Hand-over after the visit to a postal sorting centre.

The customer wants cross-belt sorting robots: low driverless carts, each with a short powered belt on top. A worker lays one parcel on the belt, the cart drives to a chute, and the belt sends the parcel off to the left or right. We expect to build 1,000 a year.

**Work**
- One parcel, up to 10 kg and 300 to 400 mm long.
- Top speed 3 m/s. Unloading takes no more than 1 s.
- Chute rims stand 200 mm above the floor. The parcel must pass over them from no higher than 240 mm.
- Four hours' running after at most ten minutes' charging.

**Room**
- No more than 550 mm long and 480 mm wide, as the carts queue on floor codes 600 mm apart.
- It turns on the spot inside a 700 mm circle.
- No more than 30 kg empty, so two people can lift it.

**Site**
- Level, sealed, conductive concrete, dusty with paper fibre, with joints up to 3 mm high. Static must drain into it.
- Printed position codes on the floor; orders come by 2.4 GHz Wi-Fi.
- The charging stands have two sprung pins, one above the other, 67.5 and 94.5 mm above the floor. They reach 30 mm inside the cart's rear outline and give 40 A to a 48 V pack.

**People**
- The running floor is fenced, but workers load by hand at its edge. No finger may be drawn in.
- The cart stops by itself for an obstacle ahead, from full speed. It needs an emergency stop, after which it mustn't restart unasked.
- Site staff change tyres and batteries with hand tools.

We build conveyors and sorting equipment. This volume carries up to 20 moulds and dies but no press tools for sheet metal, and assembly is by hand.

# The design

**What the floor asks of the drives**

1. **Load case.** I size for 40 kg: the 30 kg limit plus the parcel. A ramp of 1.5 m/s² takes 40 × 1.5 = 60 N, and rolling about 8 N. A quick stop at 2.5 m/s² takes 100 N.

**Turning inside 700 mm**

2. **Two driven wheels on an axle through the middle, four castors round them.** With the axle 150 mm behind the middle, the deck's far corner would sweep √(186² + 382²) = 425 mm, an 850 mm circle. About the middle, the widest point is the end cover's round ear: √(186² + 232²) = 297 mm. The body is a 500 mm circle with flat sides 430 mm apart.

3. **The gears go inside the wheels.** The floor camera belongs on the turning centre, between the motors. A bought gearhead of some 60 mm between motor and wheel takes 95 + 60 + 32 = 187 mm a side. With the tyres 14 mm inside the outline, that leaves 28 mm in the middle of a 430 mm body, and 78 mm at the full 480 mm, hardly more than the camera's 75 mm glass. With the planetary stage inside the hub, the motors' tails are 100 mm apart, and the camera gets a 66 mm window.

**A wheel with its gearbox**

4. **Ratio 6.** A 125 mm tyre turns at 458 rpm at 3 m/s, so the motor runs at 2,750 of its 3,000 rpm. Sun, planets and ring have 18, 45 and 108 teeth of module 0.7. The planets' carrier stands still and the ring turns the hub. Each wheel needs 68 × 0.0625 / 2 = 2.1 N m. The 0.64 N m motor gives about 3.6 after losses, and 10.8 at peak.

5. **Bearings.** Two 60 x 78 x 10 bearings leave room for the spindle and sun inside them. The tyre's middle lies 9.5 mm outboard of the outer one, which carries 100 × 22 / 12.5 = 176 N. In a turn, 50 N of side grip at the floor can add 50 × 62.5 / 12.5 = 250 N. The bearing is rated at 11.4 kN.

6. **The tyre comes off with the gearbox shut.** The 93 Shore A polyurethane is moulded on an aluminium rim, held by six screws through the hub cap.

**Keeping the tyres on an uneven floor**

7. **Sprung drives, fixed castors.** Six rigid contacts would leave a driven wheel hanging at a 3 mm joint. Each drive therefore slides on two 10 mm upright rods, 5 mm up and 5 mm down. Each of its two springs is squeezed from 54 to 24 mm at 1.16 N/mm, about 35 N. With the unit's own weight, that puts 100 N on each tyre.

8. **Why no stronger spring.** I estimate the empty robot at 25 to 27.5 kg, or 245 to 270 N. With 200 N on the tyres, only 45 to 70 N stay on the castors.

9. **Long bushes.** The tyre stands 37 mm outboard of the rods: 100 × 0.037 / 2 = 1.85 N m on each bush. In a turn, 50 N of side grip at the floor can add 50 × 0.0675 / 2 = 1.7 N m. I estimate the sum as 380 N of equivalent load, against 588 N for the 55 mm bush.

**The belt, between 141 and 216 mm**

10. **A motor inside the roller.** A 60 mm motor doesn't fit in the belt's 50 mm loop, and only 21 mm lie between the return run and the neck plate below. A 50 mm motor roller needs neither space. Throwing 10 kg at 3 m/s² takes 30 N, and sliding over the bed about 30 N: 60 × 0.027 = 1.6 N m, against 3 rated.

11. **430 mm wide.** The longest parcel lies along the belt's width with 15 mm to spare at each end. Plates and covers lie 1.5 and 2.5 mm under the belt's face, so an overhanging parcel slides clear. Ribs inside the belt's edges keep it on track. The idler moves in 12 mm, so that the ribs pass over the rollers.

12. **Finger guard.** Two rails end 3 mm under the return run. Under plain cross members a hard push could lift the belt by 7 mm, and a gap of 10 mm lets a finger in. Each cross member therefore has a lip, 6 mm deep, that ends 1 mm over the return run above the rail's outer edge. It keeps the gap to 3 + 1 = 4 mm, and is notched where the belt's ribs pass.

**Floor plate and body**

13. **An 8 mm milled aluminium chassis.** It holds the threads, dowels and seats that place everything else. A folded sheet tray has no depth for such seats and dowels. Pockets 3.5 mm deep leave the motors 1 mm at the bottom of their travel.

14. **An ABS shell**, hung between rubber rings and the neck plate. It lets the radio through to an aerial behind its front. A steel rim round the chassis takes knocks.

**Seeing, stopping, charging**

15. **Two ultrasonic sensors, range 5 m, at the front only**, as the robot turns and drives nose first, except when it backs up to a charging stand. Stopping takes 3 × 0.25 + 3² / (2 × 1.5) = 3.75 m.

16. **Emergency stop.** One contact drops the contactor, which only the reset button closes again. A second makes the drives ramp down whatever the controller does.

17. **Battery of 48 V, 8 Ah.** Ten minutes at 40 A give 6.7 Ah, or 320 Wh: 80 W over four hours. A sprung steel ball under the rear drains static.

**Cables**

18. The motor leads have slack for the suspension. The roller's lead leaves through its hollow shaft to a plug behind the front cover, then drops through a bush in the shell. Inside the deck, no lead crosses under the moving belt.

**Making**

- Milled 6061: chassis, deck end plates.
- Moulded, with draft: ABS shell, button recesses and end covers; polycarbonate light strips; glass-filled nylon charging socket. Side cores form the shell's windows.
- Die cast A380 with cored holes: castor cups.
- Laser cut, bent where needed: neck plate, slider beds, housings, brackets, battery tray and strap, board shelf, pressure plates.
- Welded, then bored so that the bushes line up: drive brackets with their sleeves.
- Turned: hubs, caps, wheel rims, spindles, posts, rods, shaft holders, idler parts, spring seats, contacts.
- Gears: sun and planets case-hardened 16MnCr5; ring broached in 42CrMo4.
- Extruded: deck cross members, whose lips are then notched. Sawn bar: neck rails. Bent bar: the rim's halves.
- Bought: motors, motor roller, drives, battery, contactor, sensors, camera, buttons, castors, belt, bearings, seals and screws.

**Assembly and service**

1. Build each wheel on the bench. Mesh the planets one at a time, grease, and close the cap.
2. Fit rim, drives, castors, boards and lights to the chassis.
3. Lower the wheel units, pass the rods through their bushes, and only then tighten the rods.
4. Add housings, posts, springs, camera, socket, sensors and battery.
5. Lower the shell, with the deck's lead through its bush.
6. Build the deck on a bench, and slide the endless belt on before the second end plate closes it.
7. Draw the deck down with four M6 bolts from below, then plug in its leads and fit the front cover.

For service, take off the front cover, part the plug and undo the four bolts: the deck lifts off, then the shell, whose buttons are unplugged on the way, and the battery is in reach. For a tyre, also take off that side's half of the rim.

**Check against the brief**

- Parcel of 10 kg, 300 to 400 mm: met by belt width and drive torque; the robot's stand as a parcel leaves is to be tested.
- 3 m/s: met at 48 V, at 2,750 of 3,000 rpm. It isn't shown for a nearly empty pack, whose voltage is lower; the motor's top speed there has to be worked out.
- Unloading in 1 s: 220 mm at 3 m/s² takes 0.38 s; to be tested. The belt ends 25 mm inside the body's side, so parcels must be thrown, not dropped.
- Passing over 200 mm rims from no more than 240 mm: the belt's top is at 216 mm. That leaves 16 mm over the rims, to be tested with soft parcels, which sag.
- Length and width: met, 500 and 430 mm.
- Turning circle: met, 595 mm.
- Mass: estimated 25 to 27.5 kg; to be weighed.
- Four hours after ten minutes' charge: the charge allows 80 W on average; to be tested.
- Charging pins: the contacts are at their heights, 24 mm inside the outline. Their heads are only 8 mm wide, so docking is to be tested.
- 3 mm joints: the driven wheels follow, with 5 mm of travel each way. The 40 mm castors have no springs, and the earthing ball's holder hangs only 4 mm above the floor, so this is to be tested at speed.
- Static, floor codes and Wi-Fi: provided for; to be tested. Metal hides the aerial in some directions.
- Paper dust: wheel bearings and gearboxes are sealed, and glass covers the camera; fibre on that glass, the castors and the charging contacts is to be tested.
- Fingers: the gap under the return run is 3 mm, and 4 mm when a hard push lifts the belt against the cross members' lips; the guard and the lips' drag on the belt are to be tested.
- Obstacle stop: 3.75 m against 5 m of sight. At 40 kg and a grip of 0.25 it is 4.35 m. To be tested with soft parcels, which echo badly.
- Emergency stop without restart: provided for by the circuit; to be tested.
- Tyre and battery with hand tools: met, but only with deck and shell off.
- Volume and tooling: met, with eleven moulds and casting dies, one extrusion die, two steel-rule dies and no press tools.

**Weak spots**

- The parcel's weight goes to the castors, not to the driven tyres. At 40 kg the ramps need a grip of up to 68 / 200 = 0.34, and a quick stop up to 0.50. A dusty floor may not give the second, and at 0.25 it doesn't give the first either. Before release the site's grip must be measured and the ramps set to it.
- With 10 kg over a roller, the far castors carry almost nothing. They may lift by about a millimetre, until the springs slacken. The robot doesn't tip over: at the belt's very end, 190 mm from the middle, the parcel tips it with 98 × (0.190 − 0.105) = 8.3 N m about the near castors, and its own weight holds it with at least 245 × 0.105 = 25.7 N m.
- There is no parking brake; the robot relies on a level floor.

design.py (build123d, millimetres) builds the pieces and their assembly, and ends with product, the parts list, where each made piece names the folder of its shop programs. Its other words: bodies: what moves as one, the first standing still; joins: how the copies of a body hold; joints: a tree, each at 0 in the pose drawn; loose: taken away before the rest moves; stops: copies that meet at the end of a range; couples: gears, screws, belts and cables; rolls: how it runs on the floor; springs: their two ends; cables: drawn only; order: each copy with the way it comes from, and how far; show: about six seconds of the product at work; along: threaded on before the wire is fixed; in_place: wound, tied or threaded where it sits; carries: the load of its use; yearly: how many are made in a year; spec: the ratings, loads, sizes and flows of such a product; drives: what moves each axis; tools: tool points with their payload; tolerances: datums, sizes and fits that matter, by piece. Part 1 of 4:

FILE: design.py
"""Cross-belt parcel sorting robot. The front looks to -y, the axle lies along x, and the robot's left is +x."""
import functools
import math

from build123d import *


# ---- Body: a circle about the middle of the axle, with flat sides
BODY_R, HALF_W, CORNER_R = 250, 215, 40
CHASSIS_Z, FLOOR_Z = 22, 30  # underside and top of the chassis plate
RIM_Z, RIM_H, RIM_T, RIM_GAP = 23, 12, 3, 0.5
RIM_SCREW_Y, RIM_SCREW_Z = 96, 27  # sunk flush
RIM_END_ANGLE = 3  # the rim's halves meet at front and rear, with a dark sunk screw this far from each end
SHELL_Z, CREASE_Z, TOP_Z = RIM_Z + RIM_H + 1, 122, 137  # the shell hangs from its top, 1 clear of the rim
WALL, DRAFT, SHOULDER, BLEND = 3, 1, 48, 8  # draft and shoulder: degrees from the upright
SENSOR_X, SENSOR_Z, SENSOR_HOLE = 35, 95, 25
RECESS_ANGLE, RECESS_MOUTH, RECESS_Z, RECESS_H, RECESS_WALL = 37, 245, 85, 35, 2
BUTTON_W, STOP_W = 66, 72  # the recesses' widths
BUTTON_PANEL, STOP_PANEL, BUTTON_X = 238, 228, 17  # the recesses' floors, from the middle of the robot; the stop's head stands 6 proud
SOCKET_Z, SOCKET_W, SOCKET_H, SOCKET_PANEL, SOCKET_WALL, CONTACT_PITCH = 81, 78, 70, 219, 2.5, 27
LENS_TOP, LENS_SIDE_Y, LENS_END_X, LENS_TOE_X = 58, 91, 114, 102  # the front lenses run out in a toe
LENS_LEAN = 1.5  # the square ends lean nearly 4 degrees, as the shell's mould shuts there
EARTH_AT, EARTH_BALL = (70, 229), 14
CUP_DRAFT, BUTTON_HOLE = 2, 16.2
EDGE_BREAK = 0.3  # the chamfer mill takes this off the edges of chassis, neck plate and end plates
SOCKET_BOSS_X, SOCKET_BOSS_Z, SOCKET_BOSS_Y = 28, 27, 203
LENS_SHELF, LENS_SHELF_T, LENS_BOSS, LENS_SPACER = 26, 2.5, 10, (3.2, 6, 15)  # a metal spacer in each boss takes the screw's force
SKIRT_GUIDE_Y, SKIRT_GUIDE_ANGLE, SKIRT_GUIDE_H, SKIRT_PLAY = 101, 38, 8, 0.3  # ribs on the lenses centre the shell's skirt
RECESS_ROOT, LENS_ROOT, SKIRT_GUIDE_ROOT = RECESS_WALL / 2, LENS_SHELF_T / 2, WALL / 4  # radii in the mouldings' inside corners
LIGHT_INSET, LIGHT_W, LIGHT_END_ANGLE, LIGHT_SCREW_INSET, LIGHT_SCREW_Y, LIGHT_SCREW_ANGLE = 10, 14, 65.5, 19, 106, 64
LIGHT_Z = FLOOR_Z + LENS_SPACER[2]
RIB_X, RIB_Y, RIB_T, RIB_H = 85, 170, 1.8, 3
SOCKET_INSET = WALL + 0.5
CONTACT_STUD, WASHER_T, THIN_NUT = 14, 2, 2.5  # the lug lies between two nuts, so no plastic is in the joint
KNURL_D, KNURL_L = 6, 2.3  # keeps a contact from turning in the block
RIM_TAP_DEEP, CUT_R, LENS_GAP = 10, 7, 0.8

# ---- Neck and deck
NECK_T, NECK_X, NECK_CORNER_Y, POST_AT = 4, 188, 175, (175, 121)
NECK_TOP = TOP_Z + NECK_T
NECK_WINDOW, RAIL, RAIL_X, RAIL_SCREW_Y = (200, 380), 15, 112.5, (-180, 0, 180)
ROLLER_X, ROLLER_Z, ROLLER_D, BELT_T, BELT_W = 162.5, 189, 50, 2, 430
NIP_GAP, BELT_LIFT = 3, 1  # rails under the belt's return run and lips over it, which stop its lift: no finger goes in
RAIL_H = ROLLER_Z - ROLLER_D / 2 - BELT_T - NIP_GAP - NECK_TOP
PLATE_Y, PLATE_T, PLATE_R = 217, 10, 25.5  # the plates lie under the belt's face, so a parcel that overhangs passes clear
PLATE_OUT = PLATE_Y + PLATE_T
COVER_X, COVER_DEEP, COVER_Z, EAR_R, EAR_DEEP, EAR_HOLE = 125, 19, 139, 24.5, 5, 8
LIP_X, LIP_DEEP, LIP_PLAY = COVER_X - 4, PLATE_T - 0.3, 0.3  # the box's top laps over the plate, whose bright edge shows only at the ends
JACK_NOTCH, JACK_SEAT = 13, 6.5  # the jack screw's head lies in the plate's round end
COVER_WALL, COVER_SCREW, COVER_SHOULDER, COVER_HEAD = 2.5, (138, 13), 4, 7  # shoulder screws, which bottom on the plate
COVER_PLAY, COVER_ROOT = 0.8, COVER_WALL / 2  # ISO 273 coarse holes take up the cover's shrinkage; the radius in its inside corners
SHAFT_D, SHAFT_FLATS, SLOT_PLAY, TAKE_UP = 12, 10, 0.1, (-12, 5)  # set right in, the idler lets the belt's ribs over the rollers
GUIDE_Y, GUIDE_W, GUIDE_H = 205, 6, 3  # the belt's inner ribs
TUBE_Y, TUBE_WALL, ROLLER_END, IDLER_BEARING_Y = 194, 2, 215.5, 204
MEMBER_X, MEMBER_H, MEMBER_WEB, PORT_X, PORT_Z, PORT_BOSS = 121, 36, 4, 114.5, 11, 13
BED_T, BED_Y, BED_L, BED_FLANGE, BED_LIP, BED_LIP_X, BED_SCREW_Y = 1.5, 99.5, 197, 32, 16, 106, 70
LEG_X, PLATE_WINDOW, PLATE_WINDOW_X = (101, 121), (90, 30), 53
CHANNEL_W, CHANNEL_DEEP, CLIP_SEAT, CLIP_SEAT_DEEP = 8, 6, 20, 3  # for the roller's lead and for its plug's clip
M5_DEEP, RAIL_TAP_DEEP = 16, 10
JACK_X = JACK_SEAT - ROLLER_X - PLATE_R
TUBE_BORE, TUBE_SEAT, TUBE_SEAT_L, CAP_PRESS = ROLLER_D - 2 * TUBE_WALL, 46.4, 13, 0.06
IDLER_BEARING_OD, IDLER_BEARING_W, GROOVE_W, GROOVE_DEEP, IDLER_BAR = 32, 10, 8, 3.5, 16
PLUG_R, PLUG_Z = (TUBE_SEAT + CAP_PRESS) / 2, TUBE_Y - TUBE_SEAT_L + 2
IDLER_SEAT_R, JOURNAL_R = (IDLER_BEARING_OD - 0.018) / 2, (SHAFT_D - 0.02) / 2  # the outer rings turn and are pressed, the inner ones stand and slide
JOURNAL_Y = IDLER_BEARING_Y - 0.25  # end float
FLATS_Y, SHAFT_END = PLATE_Y - 0.2, PLATE_OUT + 1
DRUM_Y, DRUM_CAP, SHAFT_BORE = GUIDE_Y - GROOVE_W / 2, 15, 6  # the motor roller lies between the belt's ribs, which its ends guide
HOLDER_D, HOLDER_L, HOLDER_SEAT, HOLDER_BORE, HOLDER_SCREW = 38, 15, 9, 14, 10
HOLDER_PILOT, HOLDER_PILOT_L, HOLDER_PLAY = 20, 3, 0.05  # the lead's plug passes through this pilot's hole in the plate
ROLLER_SHAFT_END = PLATE_Y - HOLDER_L + HOLDER_SEAT  # 18.5 short of the cover: room for the lead to turn
SET_SCREW_Z, SET_SCREW_L = HOLDER_SEAT / 2 - HOLDER_L, 12
ROLLER_LEAD, DECK_LEAD, LEAD_BEND = 5, 6, 3  # the leads' diameters, and their bends' radius in diameters
PARCEL, THROW = (180, 280, 160), 220  # the belt carries the parcel this far, and it tips off

# ---- Drive wheel; z runs outward along the axle from the motor's face
WHEEL_D, TYRE_W, TYRE_X = 125, 32, 185
AXLE_Z = WHEEL_D / 2
MOTOR_X, MOTOR_SQUARE, MOTOR_L, MOTOR_FLANGE = 145, 60, 95, 7
PILOT_D, MOTOR_PCD, MOTOR_SHAFT, MOTOR_SHAFT_L = 50, 70, 14, 30  # face of a 60 mm servo motor
KEY, KEY_L, KEY_Z, KEY_DEEP, KEYWAY_DEEP, SHAFT_TAP_DEEP = 5, 16, 18, 3, 2.3, 12  # DIN 6885 A, and an M5 hole in the shaft's end
BRACKET_T, BRACKET_R, BRACKET_ARM, SPINDLE_PCD = 6, 42, 40, 72
MODULE, SUN_TEETH, PLANET_TEETH, RING_TEETH, BACKLASH = 0.7, 18, 45, 108, 0.06  # 6 to 1
ORBIT = MODULE * (SUN_TEETH + PLANET_TEETH) / 2
GEAR_Z, GEAR_W, PLANET_W, TOOTH_LEAD = 42, 10, 9, 0.7  # the teeth's ends are chamfered
SHIM_D, SHIM_T, SHIM_SEAT, SHIM_SINK = 14, 1, 14.2, 0.5  # a seat in the spindle centres the shim under each planet
PIN_Z = GEAR_Z - SHIM_SINK
BEARING_ID, BEARING_OD, BEARING_W, BEARING_Z = 60, 78, 10, (13, 25.5)  # 6812-2RS
CLIP_Z, CLIP_GROOVE, CLIP_SLOT = BEARING_Z[1] + BEARING_W, 57, 2.15  # DIN 471 60 x 2
SPACER_ID, SPACER_D, SPACER_T = BEARING_ID + 0.2, 66, BEARING_Z[1] - BEARING_Z[0] - BEARING_W
SEAL_ID, SEAL_OD, SEAL_W, SEAL_Z = 25, 35, 7, 23
WHEEL_BORE, WHEEL_RIM_D, WHEEL_FLANGE, WHEEL_FLANGE_T = 104, 113, 78, 3  # the rim that carries the tyre comes off the hub
HUB_D, RING_D, RING_PCD, CAP_T = WHEEL_BORE - 0.06, 100, 90, 6
O_RING_ID, O_RING_CORD, O_GROOVE_W, O_GROOVE_DEEP = 80, 1.5, 2, 1.15  # on both faces of the ring gear, inside its screws: they keep the grease in
O_GROOVE_D = O_RING_ID + 2 * O_GROOVE_W
PIN_D, PIN_FOOT, PIN_FOOT_L, NEEDLE_OD, NEEDLE_W = 8, 6, 8, 12, 8  # HK0808
PIN_L = PLANET_W + 2 * SHIM_T + 0.2  # end float
PIN_LEAD, PIN_LEAD_L, PIN_HOLE_LEAD = 0.3, 0.8, 0.3  # a cone leads the journal through shims and needles, and a chamfer the foot into its hole
NEEDLE_SEAT, HUB_SEAT, SPINDLE_SEAT = NEEDLE_OD - 0.03, BEARING_OD - 0.03, BEARING_ID + 0.01  # press fits
SUN_Z, SUN_SHOULDER, SUN_NECK, SUN_RELIEF, SUN_RELIEF_L, SPINDLE_HOLE = 7, 33, 10, 19, 3, 27
TYRE_Z = TYRE_X - MOTOR_X - TYRE_W / 2
CAP_Z = GEAR_Z + GEAR_W
SPIGOT_Z, FLANGE_D, FLANGE_Z, COLLAR_D, PIN_HOLE_DEEP = 3.3, 82, 12, 65, PIN_FOOT_L + 1
PIN_PRESS, PIN_HEAD, PIN_HEAD_H, KNOCK_OUT = 0.03, 12, 1.5, 3.4
SUN_BORE = MOTOR_SHAFT + 0.03
RING_FIT = 0.1
HUB_Z, HUB_END, HUB_NECK, HUB_SHOULDER, HUB_TAP_DEEP = BEARING_Z[0], TYRE_Z + TYRE_W, 88, 73, 12
CAP_D, CAP_ROOM, CAP_ROOM_DEEP, CAP_SINK = RING_D - 0.2, 76, 3.5, 4
WHEEL_END = CAP_Z + CAP_T + WHEEL_FLANGE_T

# ---- Suspension, castors and inside
ROD_X, ROD_Y, ROD_D, ROD_SINK, TRAVEL = MOTOR_X + BRACKET_T / 2, 65, 10, 1, 5
ROD_SEAT, ROD_BORE, ROD_BORE_DEEP = ROD_D + 0.4, 12, 3.5  # a rod floats until its bush has lined it up
ROD_FLATS, ROD_FLATS_L = 9, 8  # for a spanner
BUSH_OD, BUSH_L, SLEEVE_D, SLEEVE_L, SLEEVE_Z = 19, 55, 25, 57, 40  # LM10LUU: its two ball cages carry the wheel's overhang as a couple
PRESSURE_Z, PRESSURE_T, PRESSURE_W = 124, 4, 24
POST_D, POST_BORE, POST_SPIGOT, POST_SINK, POST_TIP, POST_TIP_L = 16, 6.5, 14, 1.5, 8.5, 2
SHELL_RING_D, SHELL_RING_T = 24, 7  # squeezed to 6, the rings hold the shell up against the neck plate
SEAT_Z, SEAT_T, SEAT_SPIGOT, PRELOAD_SHIM = SLEEVE_Z + SLEEVE_L, 2, 1.8, 1
SPRING_Z = SEAT_Z + SEAT_T + PRELOAD_SHIM
SPRING_OD, SPRING_WIRE, SPRING_COILS, SPRING_FREE = 21, 1.5, 6, 54
CASTOR_AT, CASTOR_H, CASTOR_D, CASTOR_TRAIL, CASTOR_PITCH, CASTOR_WELL = (120, 160), 58, 40, 15, 34, 83
WELL_T, WELL_TOP_R, WELL_WAIST_Z, WELL_FLANGE_R, WELL_EAR_R, WELL_EAR_W, WELL_EARS = 3, 31, 38, 44, 49, 11, (80, 180, 280)  # the cups over the castors
WELL_TOP = CASTOR_H + WELL_T
SHELF_T, SHELF_X, SHELF_Y, SHELF_R, SHELF_ACCESS = 2, 152, (-190, -102), 230, 9
BATTERY, BATTERY_Y, TRAY_T, TRAY_X, TRAY_LIP, TRAY_SCREW_Y, PAD_T = (240, 72, 90), 84, 1.5, 82, 18, 100, 7
BATTERY_Z = FLOOR_Z + TRAY_T + PAD_T - 2  # the strap squeezes the foam by 2
PAD, PAD_R, PAD_HOLE, TRAY_NOTCH = (2 * TRAY_X - 4, BATTERY[1] - 6), 5, 9, (33, 71)  # notched for the camera mount's foot
STRAP_T, STRAP_W, STRAP_Y, STRAP_SCREW_X, STRAP_END = 2, 30, 92, 132, 140
BOARD_T, BOARD_Z, BOARD_EDGE = 1.6, WELL_TOP + 10, (5, 4)  # from the edges to the corner screws
CONTROLLER, CONTROLLER_AT, POWER, POWER_AT, POWER_PROP = (112, 72), (60, -140), (132, 80), (-70, -144), (-13, 16)
DRIVE, DRIVE_AT, DRIVE_PORT, BELT_DRIVE_Y = (84, 26, 50), (83, -53), 8, -86
DRIVE_PORTS = {"bus": -34, "encoder": -18, "supply": 8, "motor": 30}
DRIVE_BASE, CONTACTOR_BASE, RESISTOR_BASE, RESISTOR_AT = (104, 26), (80, 28), (115, 40), (0, -170)
BASE_T, BASE_R, BASE_EDGE, NEST_DEEP, NEST_PLAY = 4, 4, 5, 1, 0.2  # each of these bases lies in a nest in the chassis
NEST_Z = FLOOR_Z - NEST_DEEP
HOUSING_T, HOUSING_X, HOUSING_Y, HOUSING_TOP, HOUSING_ARCH = 1.5, (163.5, 209), 67.5, 132.5, 92
HOUSING_FOOT, HOUSING_SCREW, HOUSING_DOWEL_X = 88, (180, 80), 196
GLASS, GLASS_T, GLASS_R, GLASS_PLAY, TAPE_T = 75, 3, 6, 1, 1
GLASS_Z = FLOOR_Z - GLASS_T
CAMERA_WINDOW, MOUNT_T, MOUNT_W, MOUNT_Y, MOUNT_TOP, MOUNT_FOOT = 66, 2, 60, 46, 100, 22
MOUNT_SCREW, CAMERA_PITCH, RING_LIGHT, RING_LIGHT_PITCH, RING_LIGHT_Z = (18, 59), 20, 56, 46, MOUNT_TOP - 10
ANGLE_T, ANGLE_FOOT, ANGLE_HOLES, SENSOR_WALL_Y, SENSOR_FACE = 3, 26, 16, 210, 240
FOOT_SCREW_X, FOOT_DOWEL_X = 12, 27
AERIAL_AT, EARTH_LUG_AT = (66, -212), (-8, BELT_DRIVE_Y)
GROMMET_AT, NECK_NOTCH = (0, -BELT_W / 2), 26  # the deck lead comes up at the belt's edge, in a notch of the neck plate
WHEEL_CUTS = ((166, 62), (138, 38))  # where the openings for tyre and gearbox begin, and their half lengths
WHEEL_CUT_R = 2  # on the corners that these openings leave on the plate
MOTOR_POCKET, MOTOR_POCKET_DEEP, POCKET_DEEP = (45, 34), 3.5, 5
M6_DEEP = 16
ROD_Z, POST_Z = FLOOR_Z - ROD_SINK, FLOOR_Z - POST_SINK
SEAT_L, SEAT_TUBE, SEAT_BORE = PRESSURE_Z - TRAVEL - SEAT_Z, 14.8, 10.8
SLEEVE_BORE = BUSH_OD + 0.03
SEAT_FIT = (SLEEVE_BORE + 0.08) / 2
RING_LIGHT_HOLE = 22

# ---- Bought units, and the plugs from each board's middle
NEEDLE_D, NEEDLES, NEEDLE_WALL = 1.5, 15, 0.5
ENCODER_L, MOTOR_PLUG = 25, (20, 12, 14)
MOTOR_PLUG_Z = {"motor": DRIVE_AT[0] + DRIVE_PORTS["motor"] - MOTOR_X, "encoder": DRIVE_AT[0] + DRIVE_PORTS["encoder"] - MOTOR_X}
BATTERY_PLUGS, CHARGE_BLOCK = {"switch": (-52, 112), "power": (-28, 116), "data": (26, 112)}, (60, 12)
CONTACTOR_L, CONTACTOR_H, CONTACTOR_STUD, RESISTOR = 48, 54, 12, (90, 40, 20)
CAMERA_SIZE, CAMERA_H = 29, 24
SENSOR_L = 52
TERMINAL_T, TERMINAL_L, TERMINAL_R, EARTH_LUG_L, EARTH_LUG_R = 1, 22, 3.4, 17, 1.9
BUTTON_DEEP, BUTTON_TRAVEL, STOP_DEEP, STOP_TRAVEL = 33, 2.5, 34, 4
POWER_PLUGS = {"left drive": (50, 28), "belt drive": (37, 28), "battery": (22, 14), "contactor": (3, 28), "right drive": (-13, 28), "resistor": (-24, 28), "coil": (-50, 27), "rear light": (-60, 25), "front light": (-60, 15), "reset": (-49, 8), "main switch": (-19, -33), "stop": (33, -28), "link": (59, -6)}
CONTROLLER_PLUGS = {"link": (-46, -8), "right sensor": (-40, -24), "left sensor": (-25, -22), "camera": (-41, 25), "ring light": (-25, 26), "bus": (-14, 25), "battery data": (0, 25), "rear light": (34, 26), "front light": (44, 10), "aerial": (16, -14)}
DECK_PLUG_D, DECK_PLUG_L, DECK_CLIP_H, DECK_LEAD_CLIP_AT, DECK_LOOP_X = 15, 70, 10, (-32, -220), -100
LEAD_CLIP_D, LEAD_CLIP_H, LEAD_CLIP_X = 3.5, 5, 142
LIGHT_PLUG_R, LIGHT_PLUG_ANGLE, RING_PLUG_X, HEAVY_PITCH = 230, 41, 23.5, 7.2

CLEAR = {3: 3.4, 4: 4.5, 5: 5.5, 6: 6.6}
CLINCH_HOLE, STANDOFF_HOLE, CONTACT_HOLE, DOWEL_D, DOWEL_SEAT, DOWEL_HOLE, PORT_D = 8.7, 4.2, 5.95, 3, 2.98, 3.1, 4.2
SUNK_HEAD = 2.24  # of an ISO 10642 screw, in diameters
UP = (Align.CENTER, Align.CENTER, Align.MIN)
DOWN = (Align.CENTER, Align.CENTER, Align.MAX)


def four(x, y):
    return [(x, y), (-x, y), (-x, -y), (x, -y)]


def both_ends(points):
    return [*points, *[(-x, -y) for x, y in points]]


def polar(r, angle):
    return r * math.cos(math.radians(angle)), r * math.sin(math.radians(angle))


def at_height(points, z):
    return [(x, y, z) for x, y in points]


def moved(place, points):
    return [tuple(round(v, 3) for v in (place * Pos(*point)).position)[:2] for point in points]


def roots(part):
    """The edges at which a boss or a cup stands on a face, before any hole is cut."""
    return [edge for face in part.faces() for wire in face.inner_wires() for edge in wire.edges()]


def half_section(points):
    """The outline (radius, z) of a turned piece."""
    with BuildSketch(Plane.XZ) as section:
        with BuildLine():
            Polyline(*points, close=True)
        make_face()
    return section.sketch


def ring_section(inner, outer, z0, z1):
    return half_section([(inner / 2, z0), (outer / 2, z0), (outer / 2, z1), (inner / 2, z1)])


def bent_section(plane, middle, t):
    """Sheet of thickness t along its middle line, with an inside radius of t at each bend."""
    with BuildSketch(plane) as section:
        with BuildLine():
            FilletPolyline(*middle, radius=1.5 * t)
            offset(amount=t / 2, side=Side.BOTH, kind=Kind.INTERSECTION)
        make_face()
        for tip, near in (middle[:2], middle[:-3:-1]):  # square ends
            way = math.degrees(math.atan2(tip[1] - near[1], tip[0] - near[0]))
            with Locations(Location(tip, way)):
                Rectangle(t, 1.2 * t, align=(Align.MIN, Align.CENTER), mode=Mode.SUBTRACT)
    return section.sketch


def flank(teeth, inner, outer, thinner):
    """Points (radius, half angle) up an involute tooth of 20 degrees, thinner than standard at the pitch circle."""
    pitch = MODULE * teeth / 2
    base = pitch * math.cos(math.radians(20))
    involute = lambda r: math.tan(a := math.acos(min(base / r, 1))) - a
    half = (math.pi * MODULE / 2 - thinner) / 2 / pitch + involute(pitch)
    return [(r, math.degrees(half - involute(r))) for r in (inner, (inner + outer) / 2, outer)]


def gear_outline(teeth, internal=False):
    """A gear's teeth, or the gaps of an internal gear, with one of them on the x axis."""
    pitch = MODULE * teeth / 2
    low, high = (1, 1.25) if internal else (1.25, 1)
    root, base = pitch - low * MODULE, pitch * math.cos(math.radians(20))
    side = flank(teeth, max(root, base), pitch + high * MODULE, -BACKLASH if internal else BACKLASH)
    rise, fall = ([polar(r, way * a) for r, a in side] for way in (-1, 1))
    following = 360 / teeth - side[0][1]
    floor = [polar(root, side[0][1]), polar(root, following)] if root < base else []
    with BuildLine() as tooth:
        ThreePointArc(*rise)
        Line(rise[-1], fall[-1])
        ThreePointArc(*fall)
        Polyline(fall[0], *floor, polar(side[0][0], following))
    with BuildSketch() as outline:
        add(Face(Wire([place * edge for place in PolarLocations(0, teeth).locations for edge in tooth.edges()])))
    return outline.sketch


# ================================================================ Skin
def plan(inset, z=0):
    """The body's outline, set in by inset."""
    with BuildSketch(Plane.XY.offset(z)) as outline:
        Circle(BODY_R - inset)
        Rectangle(2 * (HALF_W - inset), 3 * BODY_R, mode=Mode.INTERSECT)
        fillet([v for v in outline.vertices() if abs(v.Y) > 1], CORNER_R - inset)
    return outline.sketch


@functools.cache
def skin(inset=0):
    """The shell's outer body; with an inset, the room inside it."""
    crease = CREASE_Z - inset * math.tan(math.radians(SHOULDER / 2))
    with BuildPart() as body:
        extrude(plan(inset, SHELL_Z), crease - SHELL_Z, taper=DRAFT)
        extrude(body.faces().sort_by(Axis.Z)[-1], TOP_Z - inset - crease, taper=SHOULDER)
        level = lambda z: [e for e in body.edges() if abs(e.center().Z - z) < 0.01]
        fillet(level(crease) + level(TOP_Z - inset), BLEND - inset)
    return body.part


def end_wall(inset):
    """All that lies inside the shell's bowed ends, set in by inset."""
    radius = lambda z: BODY_R - inset - (z - SHELL_Z) * math.tan(math.radians(DRAFT))
    with BuildPart() as cone:
        revolve(half_section([(0, 0), (radius(0), 0), (radius(ROLLER_Z), ROLLER_Z), (0, ROLLER_Z)]), Axis.Z)
    return cone.part


def lens_corner(toe_x, gap=0):
    """The corner of the body that a lens takes up, in the quarter of +x and +y."""
    with BuildPart() as corner:
        for x, y, z in ((toe_x, LENS_SIDE_Y, SHELL_Z), (LENS_END_X, LENS_SIDE_Y + LENS_LEAN, LENS_TOP + gap)):
            with BuildSketch(Plane.XY.offset(z)):
                with Locations((x - gap, y - gap)):
                    Rectangle(170, 170, align=Align.MIN)
        loft()
    return corner.part


def lens_notches():
    rear, front = lens_corner(LENS_END_X - LENS_LEAN, LENS_GAP), lens_corner(LENS_TOE_X, LENS_GAP).mirror(Plane.XZ)
    return [rear, rear.mirror(Plane.YZ), front, front.mirror(Plane.YZ)]


def wall_plane(angle, reach, z):
    """A plane square to the radius at angle from straight ahead; its z points outward."""
    return Plane(Rot(0, 0, angle) * Pos(0, -reach, z) * Rot(90, 0, 0))


def shell_windows(length=60):
    """The openings that the side cores form; these leave straight ahead and astern."""
    across, along = polar(1, RECESS_ANGLE)
    openings = [(180, BODY_R - 12, (0, SOCKET_Z), (SOCKET_W, SOCKET_H))]
    openings += [(0, BODY_R - 12, (way * SENSOR_X, SENSOR_Z), None) for way in (1, -1)]
    openings += [(0, RECESS_MOUTH * across - width / 2, (way * RECESS_MOUTH * along, RECESS_Z), (width * across, RECESS_H)) for way, width in ((1, STOP_W), (-1, BUTTON_W))]
    windows = []
    for angle, reach, place, size in openings:
        with BuildPart() as window:
            with BuildSketch(wall_plane(angle, reach, 0)):
                with Locations(place):
                    RectangleRounded(*size, 2) if size else Circle(SENSOR_HOLE / 2)
            extrude(amount=length, taper=-DRAFT)
        windows.append(window.part)
    return windows


def shell_ribs():
    with BuildPart() as ribs:
        with BuildSketch(Plane.XY.offset(TOP_Z - WALL + 1)):
            Rectangle(2 * RIB_X + RIB_T, 2 * RIB_Y + RIB_T)
            Rectangle(2 * RIB_X - RIB_T, 2 * RIB_Y - RIB_T, mode=Mode.SUBTRACT)
        extrude(amount=-RIB_H - 1, taper=DRAFT)
    return ribs.part


def shell_holes():
    """What is cored from above: the holes for the posts and the grommet."""
    with BuildPart() as holes:
        with Locations(at_height(four(*POST_AT), TOP_Z - WALL)):
            Cylinder(POST_SPIGOT / 2 + 0.5, 2 * WALL, align=UP)
        with Locations((*GROMMET_AT, TOP_Z - WALL)):
            Cylinder(10, 2 * WALL, align=UP)  # for a 20 mm grommet
    return holes.part


def make_shell():
    with BuildPart() as shell:
        add(skin())
        add(skin(WALL), mode=Mode.SUBTRACT)
        add(shell_ribs())
        add([*lens_notches(), *shell_windows(), shell_holes()], mode=Mode.SUBTRACT)
    return shell.part


LIGHT_SCREWS = [(HALF_W - LIGHT_SCREW_INSET, LIGHT_SCREW_Y), polar(BODY_R - LIGHT_SCREW_INSET, LIGHT_SCREW_ANGLE)]


def skirt_guide():
    """A rib on a lens's inner face, whose tapered tip stands behind the shell's wall; x = 0 is the body's outline."""
    behind = WALL + SKIRT_PLAY + (LENS_TOP - SHELL_Z) * math.tan(math.radians(DRAFT))
    stem, tip = [(SHELL_Z + 1, 2, 9, 1.9), (LENS_TOP, 2, 8.5, 1.5)], [(LENS_TOP, behind, 8.5, 1.5), (LENS_TOP + SKIRT_GUIDE_H, behind + 1.5, 8.2, 1.2)]
    with BuildPart() as rib:
        for sections in (stem, tip):
            for z, outer, inner, thick in sections:
                with BuildSketch(Plane.XY.offset(z)):
                    with Locations((-outer, 0)):
                        Rectangle(inner - outer, thick, align=(Align.MAX, Align.CENTER))
            loft()
    return rib.part


def lens(toe_x, mirrored):
    """A light strip flush with the shell, with a shelf behind it whose two bosses carry the light board."""
    shelf_top, r, bore = SHELL_Z + LENS_SHELF_T, LENS_BOSS / 2, LENS_SPACER[1] / 2 + 0.05
    with BuildPart() as strip:
        extrude(plan(0, SHELL_Z), LENS_TOP - SHELL_Z, taper=DRAFT)
        with BuildPart(mode=Mode.SUBTRACT) as room:
            extrude(plan(WALL, shelf_top), LENS_TOP - SHELL_Z, taper=-DRAFT)
            fillet(room.edges().group_by(Axis.Z)[0], LENS_ROOT)
        extrude(plan(LENS_SHELF, SHELL_Z), LENS_TOP - SHELL_Z, taper=-DRAFT, mode=Mode.SUBTRACT)
        add(lens_corner(toe_x), mode=Mode.INTERSECT)
        with BuildSketch(Plane.XY.offset(SHELL_Z)):
            with Locations(LIGHT_SCREWS[1]):  # a tab out to the boss that lies beyond the lens's end
                RectangleRounded(4 * LENS_BOSS, LENS_BOSS + 4, r + 1)
            Circle(BODY_R - 2 * WALL, mode=Mode.INTERSECT)
            with Locations((LIGHT_SCREWS[1][0] - r - 2, 0)):
                Rectangle(BODY_R, 2 * BODY_R, align=(Align.MAX, Align.CENTER), mode=Mode.SUBTRACT)
        extrude(amount=LENS_SHELF_T)
        with Locations((*CASTOR_AT, SHELL_Z)):
            Cylinder(WELL_FLANGE_R - 4, LENS_SHELF_T, align=UP, mode=Mode.SUBTRACT)
        with Locations((HALF_W, SKIRT_GUIDE_Y), Location(polar(BODY_R, SKIRT_GUIDE_ANGLE), SKIRT_GUIDE_ANGLE)):
            add(skirt_guide())
        fillet(strip.edges(Select.NEW).filter_by_position(Axis.Z, SHELL_Z, LENS_TOP - 1), SKIRT_GUIDE_ROOT)
        with Locations(at_height(LIGHT_SCREWS, SHELL_Z)):
            Cone(r - 0.2, r, SHELL_Z - FLOOR_Z, align=DOWN)
            Cone(r, r - 0.2, LIGHT_Z - SHELL_Z, align=UP)
        fillet(roots(strip.part), LENS_ROOT)
        with Locations(at_height(LIGHT_SCREWS, SHELL_Z)):
            Cone(bore + 0.1, bore, SHELL_Z - FLOOR_Z, align=DOWN, mode=Mode.SUBTRACT)
            Cone(bore, bore + 0.1, LIGHT_Z - SHELL_Z, align=UP, mode=Mode.SUBTRACT)
        if mirrored:
            mirror(about=Plane.YZ, mode=Mode.REPLACE)
    return strip.part


def make_rear_left_lens():
    return lens(LENS_END_X - LENS_LEAN, False)


def make_rear_right_lens():
    return lens(LENS_END_X - LENS_LEAN, True)


def make_front_right_lens():
    return lens(LENS_TOE_X, False)


def make_front_left_lens():
    return lens(LENS_TOE_X, True)


def cup_room(size, z, panel, grow=0):
    """The hollow of a recess that looks to -y, with its floor at panel; grown by the wall, its outside."""
    with BuildPart() as room:
        with BuildSketch(wall_plane(0, BODY_R, z)):
            RectangleRounded(size[0] + 2 * grow, size[1] + 2 * grow, 2 + grow)
        extrude(amount=panel - grow - BODY_R, taper=CUP_DRAFT)
        fillet(room.edges().group_by(Axis.Y)[-1], 0.6 + grow)
    return room.part


def cup(size, z, panel, wall, inset, flange, root=0):
    """A recess behind a window of the shell, with a flange that follows the shell's inside."""
    with BuildPart() as recess:
        with BuildSketch(wall_plane(0, BODY_R, z)):
            RectangleRounded(size[0] + 2 * flange, size[1] + 2 * flange, flange)
        extrude(amount=-20, taper=CUP_DRAFT)
        add(end_wall(inset + wall), mode=Mode.SUBTRACT)
        add(cup_room(size, z, panel, wall))
        add(end_wall(inset), mode=Mode.INTERSECT)
        if root:
            fillet(roots(recess.part), root)
        add(cup_room(size, z, panel), mode=Mode.SUBTRACT)
    return recess.part


def button_recess(width, panel, places):
    with BuildPart() as recess:
        add(cup((width, RECESS_H), RECESS_Z, panel, RECESS_WALL, WALL, 7, RECESS_ROOT))
        with BuildSketch(wall_plane(0, panel, RECESS_Z)):
            with Locations(places):
                Circle(BUTTON_HOLE / 2)  # for 16 mm panel buttons
        extrude(amount=-RECESS_WALL, mode=Mode.SUBTRACT)
    return recess.part


def make_button_recess():
    return button_recess(BUTTON_W, BUTTON_PANEL, [(-BUTTON_X, 0), (BUTTON_X, 0)])


def make_stop_recess():
    return button_recess(STOP_W, STOP_PANEL, [(0, 0)])


def make_socket_block():
    back = SOCKET_PANEL - SOCKET_WALL
    with BuildPart() as block:
        add(cup((SOCKET_W, SOCKET_H), SOCKET_Z, SOCKET_PANEL, SOCKET_WALL, SOCKET_INSET, 4))
        with Locations(wall_plane(0, back, SOCKET_Z)):
            with Locations(four(SOCKET_BOSS_X, SOCKET_BOSS_Z)):
                Cone(3.6, 3.8, back - SOCKET_BOSS_Y, align=DOWN)
                Cone(1.5, 1.35, back - SOCKET_BOSS_Y, align=DOWN, mode=Mode.SUBTRACT)  # pilot for a 3.5 tapping screw
            with GridLocations(0, CONTACT_PITCH, 1, 2):
                Cylinder(CONTACT_HOLE / 2, SOCKET_WALL, align=UP, mode=Mode.SUBTRACT)
    return block.part


CONTACT_PROFILE = [(0, -CONTACT_STUD), (2, -CONTACT_STUD), (2.5, 0.5 - CONTACT_STUD), (2.5, -KNURL_L), (KNURL_D / 2 - 0.3, -KNURL_L), (KNURL_D / 2, 0.3 - KNURL_L), (KNURL_D / 2, 0), (4, 0), (4, 6), (3, 7), (0, 7)]


def make_charging_contact():
    with BuildPart() as contact:
        revolve(half_section(CONTACT_PROFILE), Axis.Z)
    return contact.part


RIM_SIDE_SCREWS = [Location((HALF_W, way * RIM_SCREW_Y, RIM_SCREW_Z), (0, 90, 0)) for way in (1, -1)]  # on the left half; z points outward
RIM_END_SCREWS = [Rot(0, 0, way * (90 - RIM_END_ANGLE)) * Location((BODY_R, 0, RIM_SCREW_Z), (0, 90, 0)) for way in (1, -1)]


def make_bumper_rim():
    """One of the two halves. It spans a wheel's opening in one length, and ends where the chassis backs it."""
    with BuildPart() as rim:
        extrude(plan(0, RIM_Z), RIM_H)
        extrude(plan(RIM_T, RIM_Z), RIM_H, mode=Mode.SUBTRACT)
        split(bisect_by=Plane.YZ.offset(RIM_GAP), keep=Keep.TOP)
        with Locations(RIM_SIDE_SCREWS + RIM_END_SCREWS):
            CounterSinkHole(CLEAR[3] / 2, SUNK_HEAD * 3 / 2, 2 * RIM_T, counter_sink_angle=90)
    return rim.part


# ================================================================ Chassis
def board_holes(size):
    return four(size[0] / 2 - BOARD_EDGE[0], size[1] / 2 - BOARD_EDGE[1])


def base_holes(size):
    return both_ends([(size[0] / 2 - BASE_EDGE, 0)])


def foot_holes(x, y):
    return [(-x, y), (x, y)]


CASTORS = four(*CASTOR_AT)  # two at the rear, then two at the front
WELLS = [Location((x, y), math.degrees(math.atan2(y, x))) for x, y in CASTORS]  # a cup's x points away from the robot's middle
WELL_SCREWS, CASTOR_SCREWS = [polar(WELL_EAR_R, angle) for angle in WELL_EARS], four(CASTOR_PITCH / 2, CASTOR_PITCH / 2)
DRIVE_PLACES = [DRIVE_AT, (-DRIVE_AT[0], DRIVE_AT[1]), (DRIVE_AT[0], BELT_DRIVE_Y)]  # left wheel, right wheel, belt
CONTACTOR_AT = (-DRIVE_AT[0], BELT_DRIVE_Y)
NESTS = [*[(place, DRIVE_BASE) for place in DRIVE_PLACES], (CONTACTOR_AT, CONTACTOR_BASE), (RESISTOR_AT, RESISTOR_BASE)]
NEST_SCREWS = [point for place, size in NESTS for point in moved(Pos(*place), base_holes(size))]
CUP_SCREWS = [point for well in WELLS for point in moved(well, WELL_SCREWS)]
SOCKET_FOOT_Y, SENSOR_FOOT_Y = SOCKET_BOSS_Y - ANGLE_T / 2 - ANGLE_HOLES, SENSOR_WALL_Y - ANGLE_T / 2 + ANGLE_HOLES
FOOT_SCREWS = foot_holes(FOOT_SCREW_X, SOCKET_FOOT_Y) + foot_holes(FOOT_SCREW_X, -SENSOR_FOOT_Y)
TRAY_SCREWS, TRAY_DOWELS, STRAP_SCREWS = foot_holes(FOOT_SCREW_X, TRAY_SCREW_Y), foot_holes(FOOT_DOWEL_X, TRAY_SCREW_Y), foot_holes(STRAP_SCREW_X, STRAP_Y)
MOUNT_DOWELS = both_ends([(0, MOUNT_SCREW[1])])
DOWELS = MOUNT_DOWELS + TRAY_DOWELS + foot_holes(FOOT_DOWEL_X, SOCKET_FOOT_Y) + foot_holes(FOOT_DOWEL_X, -SENSOR_FOOT_Y) + four(HOUSING_DOWEL_X, HOUSING_SCREW[1])
LENS_SCREWS = [p for quarter in zip(*(four(*p) for p in LIGHT_SCREWS)) for p in quarter]
FLOOR_SCREWS = CUP_SCREWS + FOOT_SCREWS + TRAY_SCREWS + STRAP_SCREWS + four(*MOUNT_SCREW) + four(*HOUSING_SCREW)
CHASSIS_TAPPED = [(3, LENS_SCREWS, FLOOR_Z), (4, FLOOR_SCREWS, FLOOR_Z), (4, NEST_SCREWS, NEST_Z), (5, [EARTH_LUG_AT], FLOOR_Z), (6, [AERIAL_AT], FLOOR_Z), (8, [EARTH_AT], FLOOR_Z)]
CHASSIS_SEATS = [(four(ROD_X, ROD_Y), ROD_SEAT, ROD_SINK), (four(*POST_AT), POST_D + 0.2, POST_SINK)]
RIM_THREADS = [Rot(0, 0, turn) * place * Pos(0, 0, -RIM_T) for turn in (0, 180) for place in RIM_SIDE_SCREWS + RIM_END_SCREWS]


def chassis_outline(inset=0):
    """The plate's edge, open at both sides for the wheels."""
    with BuildSketch() as outline:
        add(plan(inset))
        with BuildSketch(mode=Mode.PRIVATE) as cut:
            for x, half in WHEEL_CUTS:
                with Locations((x, 0)):
                    Rectangle(BODY_R - x, 2 * half, align=(Align.MIN, Align.CENTER))
            fillet(cut.vertices(), CUT_R)
        with PolarLocations(0, 2):
            add(cut.sketch, mode=Mode.SUBTRACT)
        (tyre_x, tyre_y), (_, gearbox_y) = WHEEL_CUTS
        corners = four(HALF_W - inset, tyre_y) + four(tyre_x, gearbox_y)
        fillet([outline.vertices().sort_by_distance(corner)[0] for corner in corners], WHEEL_CUT_R)
    return outline.sketch


def chassis_windows():
    with BuildSketch() as windows:
        RectangleRounded(CAMERA_WINDOW, CAMERA_WINDOW, CUT_R)
        with Locations(CASTORS):
            Circle(CASTOR_WELL / 2)
    return windows.sketch


def glass_outline(play=0):
    with BuildSketch() as outline:
        RectangleRounded(GLASS + 2 * play, GLASS + 2 * play, GLASS_R + play)
    return outline.sketch


def nests():
    with BuildSketch() as pockets:
        for place, (length, width) in NESTS:
            with Locations(place):
                RectangleRounded(length + 2 * NEST_PLAY, width + 2 * NEST_PLAY, BASE_R + NEST_PLAY)
    return pockets.sketch


def motor_pockets():
    with BuildSketch() as pockets:
        with PolarLocations(MOTOR_POCKET[0], 2):
            RectangleRounded(WHEEL_CUTS[0][0] - MOTOR_POCKET[0], 2 * MOTOR_POCKET[1], CUT_R, align=(Align.MIN, Align.CENTER))
    return pockets.sketch


def weight_pockets():
    with BuildSketch() as pockets:
        for places, size in (([(0, 144)], (136, 60)), ([(0, -122)], (136, 40)), (foot_holes(78, 75), (76, 66))):
            with Locations(places):
                RectangleRounded(*size, CUT_R)
    return pockets.sketch


def make_chassis():
    with BuildPart() as chassis:
        extrude(Pos(0, 0, CHASSIS_Z) * chassis_outline(), RIM_Z - CHASSIS_Z)  # the lip on which the rim stands
        extrude(Pos(0, 0, RIM_Z) * chassis_outline(RIM_T), FLOOR_Z - RIM_Z)
        extrude(chassis_windows(), FLOOR_Z, mode=Mode.SUBTRACT)
        for pockets, deep in ((motor_pockets(), MOTOR_POCKET_DEEP), (nests(), NEST_DEEP), (glass_outline(GLASS_PLAY), GLASS_T + TAPE_T)):
            extrude(Pos(0, 0, FLOOR_Z) * pockets, -deep, mode=Mode.SUBTRACT)
        extrude(Pos(0, 0, CHASSIS_Z) * weight_pockets(), POCKET_DEEP, mode=Mode.SUBTRACT)
        for size, places, top in CHASSIS_TAPPED:
            with Locations(at_height(places, top)):
                Hole(size / 2)
        with Locations(at_height(DOWELS, FLOOR_Z)):
            Hole(DOWEL_SEAT / 2)
        for places, d, deep in CHASSIS_SEATS:
            with Locations(at_height(places, FLOOR_Z)):
                Hole(d / 2, deep)
            with Locations([Location((x, y, CHASSIS_Z), (180, 0, 0)) for x, y in places]):
                CounterBoreHole(CLEAR[6] / 2, ROD_BORE / 2, ROD_BORE_DEEP)
        with Locations(RIM_THREADS):
            Hole(1.5, RIM_TAP_DEEP)
    return chassis.part


def make_window_tape():
    with BuildPart() as tape:
        with BuildSketch():
            add(glass_outline())
            RectangleRounded(CAMERA_WINDOW, CAMERA_WINDOW, CUT_R, mode=Mode.SUBTRACT)
        extrude(amount=TAPE_T)
    return tape.part


POST_FOOT = [(POST_D / 2 - 0.5, POST_Z), (POST_D / 2, POST_Z + 0.5)]
POST_HEAD = [(POST_D / 2, PRESSURE_Z), (POST_SPIGOT / 2, PRESSURE_Z), (POST_SPIGOT / 2, TOP_Z - 0.4), (POST_SPIGOT / 2 - 0.4, TOP_Z), (POST_TIP / 2, TOP_Z), (POST_TIP / 2, TOP_Z + POST_TIP_L - 0.5), (POST_TIP / 2 - 0.5, TOP_Z + POST_TIP_L)]


def make_post():
    """Hollow, for the bolt that draws the neck plate down on it; its tip locates that plate."""
    with BuildPart() as post:
        revolve(half_section([(POST_BORE / 2, POST_Z), *POST_FOOT, *POST_HEAD, (POST_BORE / 2, TOP_Z + POST_TIP_L)]), Axis.Z)
    return post.part


def make_guide_rod():
    with BuildPart() as rod:
        with Locations((0, 0, ROD_Z)):
            Cylinder(ROD_D / 2, PRESSURE_Z - ROD_Z, align=UP)
        chamfer(rod.edges().filter_by(GeomType.CIRCLE), 0.5)
        with Locations((0, 0, ROD_Z), (0, 0, PRESSURE_Z)):
            Hole(3, M6_DEEP)
        with Locations((0, 0, PRESSURE_Z)):
            with GridLocations(0, ROD_FLATS + 2, 1, 2):
                Box(ROD_D, 2, ROD_FLATS_L, align=DOWN, mode=Mode.SUBTRACT)
    return rod.part


def make_pressure_plate():
    """Holds down two springs, and ties their rods to two posts."""
    path = [(POST_AT[0], -POST_AT[1]), (ROD_X, -ROD_Y), (ROD_X, ROD_Y), POST_AT]
    with BuildPart() as plate:
        with BuildSketch(Plane.XY.offset(PRESSURE_Z)):
            with BuildLine():
                FilletPolyline(*path, radius=PRESSURE_W)
                offset(amount=PRESSURE_W / 2)
            make_face()
        extrude(amount=PRESSURE_T)
        for (x, y), d in ((POST_AT, POST_SPIGOT + 0.3), ((ROD_X, ROD_Y), CLEAR[6])):
            with Locations((x, y, PRESSURE_Z), (x, -y, PRESSURE_Z)):
                Hole(d / 2)
    return plate.part


SEAT_PROFILE = [(SEAT_BORE / 2, -SEAT_SPIGOT), (SEAT_FIT - 0.5, -SEAT_SPIGOT), (SEAT_FIT, 0.5 - SEAT_SPIGOT), (SEAT_FIT, 0), (SLEEVE_D / 2, 0), (SLEEVE_D / 2, SEAT_T), (SEAT_TUBE / 2, SEAT_T), (SEAT_TUBE / 2, SEAT_L - 0.5), (SEAT_TUBE / 2 - 0.5, SEAT_L), (SEAT_BORE / 2, SEAT_L)]

def make_spring_seat():
    """Its tube guides the spring and is the wheel's upper stop."""
    with BuildPart() as seat:
        revolve(half_section(SEAT_PROFILE), Axis.Z)
    return seat.part


def make_spring():
    return plain_ring(SPRING_OD - 2 * SPRING_WIRE, SPRING_OD, PRESSURE_Z - SPRING_Z)


def well_room():
    """The hollow in which a castor swivels."""
    mouth = CASTOR_WELL / 2 - 2.2
    with BuildPart() as room:
        with BuildSketch(Plane.XZ) as section:
            Polygon((0, FLOOR_Z - WELL_T), (mouth, FLOOR_Z - WELL_T), (mouth - 0.4, FLOOR_Z + 0.5), (WELL_TOP_R + 1, WELL_WAIST_Z), (WELL_TOP_R, CASTOR_H), (0, CASTOR_H), align=None)
            fillet([v for v in section.vertices() if v.X > 1 and v.Y > FLOOR_Z], 1)
        revolve(axis=Axis.Z)
    return room.part


def well_holes():
    with BuildPart() as holes:
        with Locations(at_height(WELL_SCREWS, FLOOR_Z) + at_height(CASTOR_SCREWS, CASTOR_H)):
            Cone(CLEAR[4] / 2, CLEAR[4] / 2 + 0.3, WELL_T, align=UP)
    return holes.part


def make_castor_cup():
    """Carries a castor, and shuts its well in the chassis, in which its spigot lies."""
    spigot, flange, wall = CASTOR_WELL / 2 - 0.5, FLOOR_Z + WELL_T, WELL_TOP_R + 2.5
    with BuildPart() as cup:
        with BuildSketch(Plane.XY.offset(FLOOR_Z)) as base:
            Circle(WELL_FLANGE_R)
            for ear in WELL_SCREWS:
                SlotCenterPoint((0.9 * ear[0], 0.9 * ear[1]), ear, WELL_EAR_W)
            fillet([v for v in base.vertices() if abs(math.hypot(v.X, v.Y) - WELL_FLANGE_R) < 0.01 and abs(v.Y) > 1], 3)
            with Locations((WELL_FLANGE_R, 0)):
                Rectangle(1, WELL_FLANGE_R, mode=Mode.SUBTRACT)  # a flat, where the gate is trimmed
        extrude(amount=WELL_T, taper=CUP_DRAFT)
        with Locations((0, 0, FLOOR_Z)):
            Cone(spigot - 0.2, spigot, WELL_T, align=DOWN)
        fillet([e for e in cup.edges().filter_by(GeomType.CIRCLE) if abs(e.radius - spigot) < 0.01], 0.5)
        with BuildSketch(Plane.XZ) as section:
            Polygon((0, flange), (spigot - 0.5, flange), (wall + 1.1, WELL_WAIST_Z + 1), (wall, WELL_TOP), (0, WELL_TOP), align=None)
            fillet([v for v in section.vertices() if v.X > 1 and v.Y > flange + 1], 2.5)
        revolve(axis=Axis.Z)
        add([well_room(), well_holes()], mode=Mode.SUBTRACT)
    return cup.part


POWER_HOLES = board_holes(POWER) + [POWER_PROP]
STANDOFFS = moved(Pos(*CONTROLLER_AT), board_holes(CONTROLLER)) + moved(Pos(*POWER_AT), POWER_HOLES)


def make_board_shelf():
    """Lies on the two front cups, under their castors' screws."""
    with BuildPart() as shelf:
        with BuildSketch() as outline:
            with Locations((0, sum(SHELF_Y) / 2)):
                Rectangle(2 * SHELF_X, SHELF_Y[1] - SHELF_Y[0])
            Circle(SHELF_R, mode=Mode.INTERSECT)
            fillet([v for v in outline.vertices() if v.Y > SHELF_Y[1] - 1], 5)
        extrude(amount=SHELF_T)
        for well in WELLS[2:]:
            for places, d in ((CASTOR_SCREWS, CLEAR[4]), (WELL_SCREWS[1:2], SHELF_ACCESS)):
                with Locations(moved(well, places)):
                    Hole(d / 2)
        with Locations(STANDOFFS):
            Hole(STANDOFF_HOLE / 2)
    return shelf.part


def make_wheel_housing():
    """Three walls that reach up to the shell, with an arch for the hub; x runs fore and aft, y up, and z outward."""
    t, (inner, outer), side = HOUSING_T, HOUSING_X, HOUSING_Y - HOUSING_T / 2
    low, shoulder = FLOOR_Z + 2 * t + 1, (HOUSING_TOP - CREASE_Z + 2.5)
    walls = bent_section(Plane.XZ.offset(-low), [(-side, outer), (-side, inner + t / 2), (side, inner + t / 2), (side, outer)], t)
    with BuildPart() as housing:
        extrude(walls, HOUSING_TOP - low, dir=(0, 1, 0))
        for way in (1, -1):
            foot = [(way * side, low + t), (way * side, FLOOR_Z + t / 2), (way * HOUSING_FOOT, FLOOR_Z + t / 2)]
            extrude(bent_section(Plane.XY.offset(inner + 4 * t), foot, t), outer - inner - 6 * t, dir=(0, 0, 1))
        with BuildSketch():
            with Locations((0, AXLE_Z + TRAVEL)):
                Circle(HOUSING_ARCH / 2)
                Rectangle(HOUSING_ARCH, AXLE_Z, align=(Align.CENTER, Align.MAX))
        extrude(amount=outer, mode=Mode.SUBTRACT)
        with BuildSketch(Plane.YZ):  # the shell's shoulder
            Polygon((HOUSING_TOP, outer), (HOUSING_TOP - shoulder, outer), (HOUSING_TOP, outer - shoulder * math.tan(math.radians(SHOULDER))), align=None)
        extrude(amount=HOUSING_FOOT, both=True, mode=Mode.SUBTRACT)
        for z, d in ((HOUSING_SCREW[0], CLEAR[4]), (HOUSING_DOWEL_X, DOWEL_HOLE)):
            with Locations([Location((way * HOUSING_SCREW[1], FLOOR_Z, z), (90, 0, 0)) for way in (1, -1)]):
                Hole(d / 2)
    return housing.part


def tray_notch():
    with BuildSketch() as notch:
        RectangleRounded(2 * TRAY_NOTCH[0], 2 * TRAY_NOTCH[1], 3)
    return notch.sketch


def make_battery_tray():
    half, low = BATTERY[1] / 2 + 0.5 + TRAY_T / 2, FLOOR_Z + TRAY_T / 2
    middle = [(BATTERY_Y - half, FLOOR_Z + TRAY_LIP), (BATTERY_Y - half, low), (BATTERY_Y + half, low), (BATTERY_Y + half, FLOOR_Z + TRAY_LIP)]
    with BuildPart() as tray:
        extrude(bent_section(Plane.YZ, middle, TRAY_T), TRAY_X, both=True)
        extrude(tray_notch(), FLOOR_Z + TRAY_LIP, mode=Mode.SUBTRACT)
        for places, d in ((TRAY_SCREWS, CLEAR[4]), (TRAY_DOWELS, DOWEL_HOLE)):
            with Locations(at_height(places, FLOOR_Z)):
                Hole(d / 2)
    return tray.part


def make_battery_pad():
    with BuildPart() as pad:
        with BuildSketch():
            with Locations((0, BATTERY_Y)):
                RectangleRounded(*PAD, PAD_R)
            add(tray_notch(), mode=Mode.SUBTRACT)
            with Locations(TRAY_SCREWS + TRAY_DOWELS):
                Circle(PAD_HOLE / 2, mode=Mode.SUBTRACT)
        extrude(amount=PAD_T)
    return pad.part


def make_battery_strap():
    side = BATTERY[0] / 2 + 0.5 + STRAP_T / 2
    low, high = FLOOR_Z + STRAP_T / 2, BATTERY_Z + BATTERY[2] + STRAP_T / 2
    middle = [(-STRAP_END, low), (-side, low), (-side, high), (side, high), (side, low), (STRAP_END, low)]
    with BuildPart() as strap:
        extrude(bent_section(Plane.XZ, middle, STRAP_T), STRAP_W / 2, both=True)
        with Locations([(x, 0, FLOOR_Z) for x, y in STRAP_SCREWS]):
            Hole(CLEAR[4] / 2)
    return strap.part


def make_camera_mount():
    t = MOUNT_T
    side, foot, low, high = MOUNT_Y - t / 2, MOUNT_Y + MOUNT_FOOT, FLOOR_Z + t / 2, MOUNT_TOP - t / 2
    middle = [(-foot, low), (-side, low), (-side, high), (side, high), (side, low), (foot, low)]
    with BuildPart() as mount:
        extrude(bent_section(Plane.YZ, middle, t), MOUNT_W / 2, both=True)
        for places, d in ((four(*MOUNT_SCREW), CLEAR[4]), (MOUNT_DOWELS, DOWEL_HOLE), ([(0, 0)], 15), (four(CAMERA_PITCH / 2, CAMERA_PITCH / 2), CLEAR[3]), (four(RING_LIGHT_PITCH / 2, RING_LIGHT_PITCH / 2), STANDOFF_HOLE)):
            with Locations(at_height(places, MOUNT_TOP)):
                Hole(d / 2)
    return mount.part


def angle_bracket(wall_y, top, half_w, foot_y):
    """An upright wall that looks to -y, with its foot toward foot_y; wall_y is its outer face."""
    y, low = ANGLE_T / 2 - wall_y, FLOOR_Z + ANGLE_T / 2
    with BuildPart() as bracket:
        extrude(bent_section(Plane.YZ, [(y, top), (y, low), (y + math.copysign(ANGLE_FOOT, wall_y - foot_y), low)], ANGLE_T), half_w, both=True)
        for x, d in ((FOOT_SCREW_X, CLEAR[4]), (FOOT_DOWEL_X, DOWEL_HOLE)):
            with Locations(at_height(foot_holes(x, -foot_y), FLOOR_Z)):
                Hole(d / 2)
    return bracket.part


def make_socket_bracket():
    with BuildPart() as bracket:
        add(angle_bracket(SOCKET_BOSS_Y, SOCKET_Z + SOCKET_BOSS_Z + 8, SOCKET_BOSS_X + 8, SOCKET_FOOT_Y))
        with BuildSketch(wall_plane(0, SOCKET_BOSS_Y, SOCKET_Z)):
            RectangleRounded(26, CONTACT_PITCH + 24, 6)  # keeps clear of the live studs
            with Locations(four(SOCKET_BOSS_X, SOCKET_BOSS_Z)):
                Circle(2)
        extrude(amount=-ANGLE_T, mode=Mode.SUBTRACT)
    return bracket.part


def make_sensor_bracket():
    with BuildPart() as bracket:
        add(angle_bracket(SENSOR_WALL_Y, SENSOR_Z + 16, SENSOR_X + 14, SENSOR_FOOT_Y))
        with BuildSketch(wall_plane(0, SENSOR_WALL_Y, SENSOR_Z)):
            with GridLocations(2 * SENSOR_X, 0, 2, 1):
                Circle(9.25)  # for M18 sensors
            with Locations((0, -36)):
                RectangleRounded(64, 30, 8)
        extrude(amount=-ANGLE_T, mode=Mode.SUBTRACT)
    return bracket.part


def logic_board(size, holes):
    with BuildPart() as board:
        with BuildSketch():
            RectangleRounded(*size, 3)
            with Locations(holes):
                Circle(1.6, mode=Mode.SUBTRACT)
        extrude(amount=BOARD_T)
    return board.part


def make_power_board():
    return logic_board(POWER, POWER_HOLES)


def make_controller_board():
    return logic_board(CONTROLLER, board_holes(CONTROLLER))


def make_ring_light():
    with BuildPart() as board:
        with BuildSketch():
            RectangleRounded(RING_LIGHT, RING_LIGHT, 3)
            Circle(RING_LIGHT_HOLE / 2, mode=Mode.SUBTRACT)
            with GridLocations(RING_LIGHT_PITCH, RING_LIGHT_PITCH, 2, 2):
                Circle(1.6, mode=Mode.SUBTRACT)
        extrude(amount=BOARD_T)
    return board.part


def light_board(mirrored):
    """Follows its lens from end to end, round the corner and past the castor's cup."""
    with BuildPart() as board:
        with BuildSketch():
            add(plan(LIGHT_INSET))
            add(plan(LIGHT_INSET + LIGHT_W), mode=Mode.SUBTRACT)
            Polygon((0, 0), (2 * BODY_R, 0), polar(2 * BODY_R, LIGHT_END_ANGLE), align=None, mode=Mode.INTERSECT)
            Rectangle(4 * BODY_R, 2 * (LENS_SIDE_Y + 1), mode=Mode.SUBTRACT)
            with Locations(CASTOR_AT):
                Circle(WELL_TOP_R + 4, mode=Mode.SUBTRACT)
            with Locations(LIGHT_SCREWS):
                Circle(1.6, mode=Mode.SUBTRACT)
        extrude(amount=BOARD_T)
        if mirrored:
            mirror(about=Plane.YZ, mode=Mode.REPLACE)
    return board.part


def make_light_board():
    return light_board(False)


def make_mirrored_light_board():
    return light_board(True)


# ================================================================ Drive wheel
MOTOR_SCREWS = [polar(MOTOR_PCD / 2, 45 + 90 * k) for k in range(4)]
SPINDLE_SCREWS = [polar(SPINDLE_PCD / 2, 90 * k) for k in range(4)]
RING_SCREWS = [polar(RING_PCD / 2, 60 * k) for k in range(6)]
WHEEL_SCREWS = [polar(RING_PCD / 2, 30 + 60 * k) for k in range(6)]
PLANET_PLACES = [polar(ORBIT, 120 * k) for k in range(3)]


def make_drive_bracket():
    with BuildPart() as bracket:
        with BuildSketch() as outline:
            Circle(BRACKET_R)
            with Locations((0, SLEEVE_Z + SLEEVE_L / 2 - AXLE_Z)):
                Rectangle(2 * ROD_Y - SLEEVE_D, BRACKET_ARM)  # the sleeves are welded to these two arms
            fillet([v for v in outline.vertices() if abs(v.X) < BRACKET_R], 3)
        extrude(amount=BRACKET_T)
        for places, d in (([(0, 0)], PILOT_D), (MOTOR_SCREWS, 5), (SPINDLE_SCREWS, CLEAR[4])):
            with Locations(places):
                Hole(d / 2)
        chamfer([e for e in bracket.edges().filter_by(GeomType.CIRCLE) if abs(e.radius - PILOT_D / 2) < 0.01], 0.5)
    return bracket.part


def make_bush_sleeve():
    with BuildPart() as sleeve:
        revolve(ring_section(SLEEVE_BORE, SLEEVE_D, 0, SLEEVE_L), Axis.Z)
        chamfer(sleeve.edges().filter_by(GeomType.CIRCLE).filter_by(lambda e: e.radius < SLEEVE_D / 2 - 1), 0.5)
    return sleeve.part


SPINDLE_INBOARD = [(PILOT_D / 2 - 0.5, SPIGOT_Z), (PILOT_D / 2 - 0.02, SPIGOT_Z + 0.5), (PILOT_D / 2 - 0.02, BRACKET_T), (FLANGE_D / 2, BRACKET_T)]
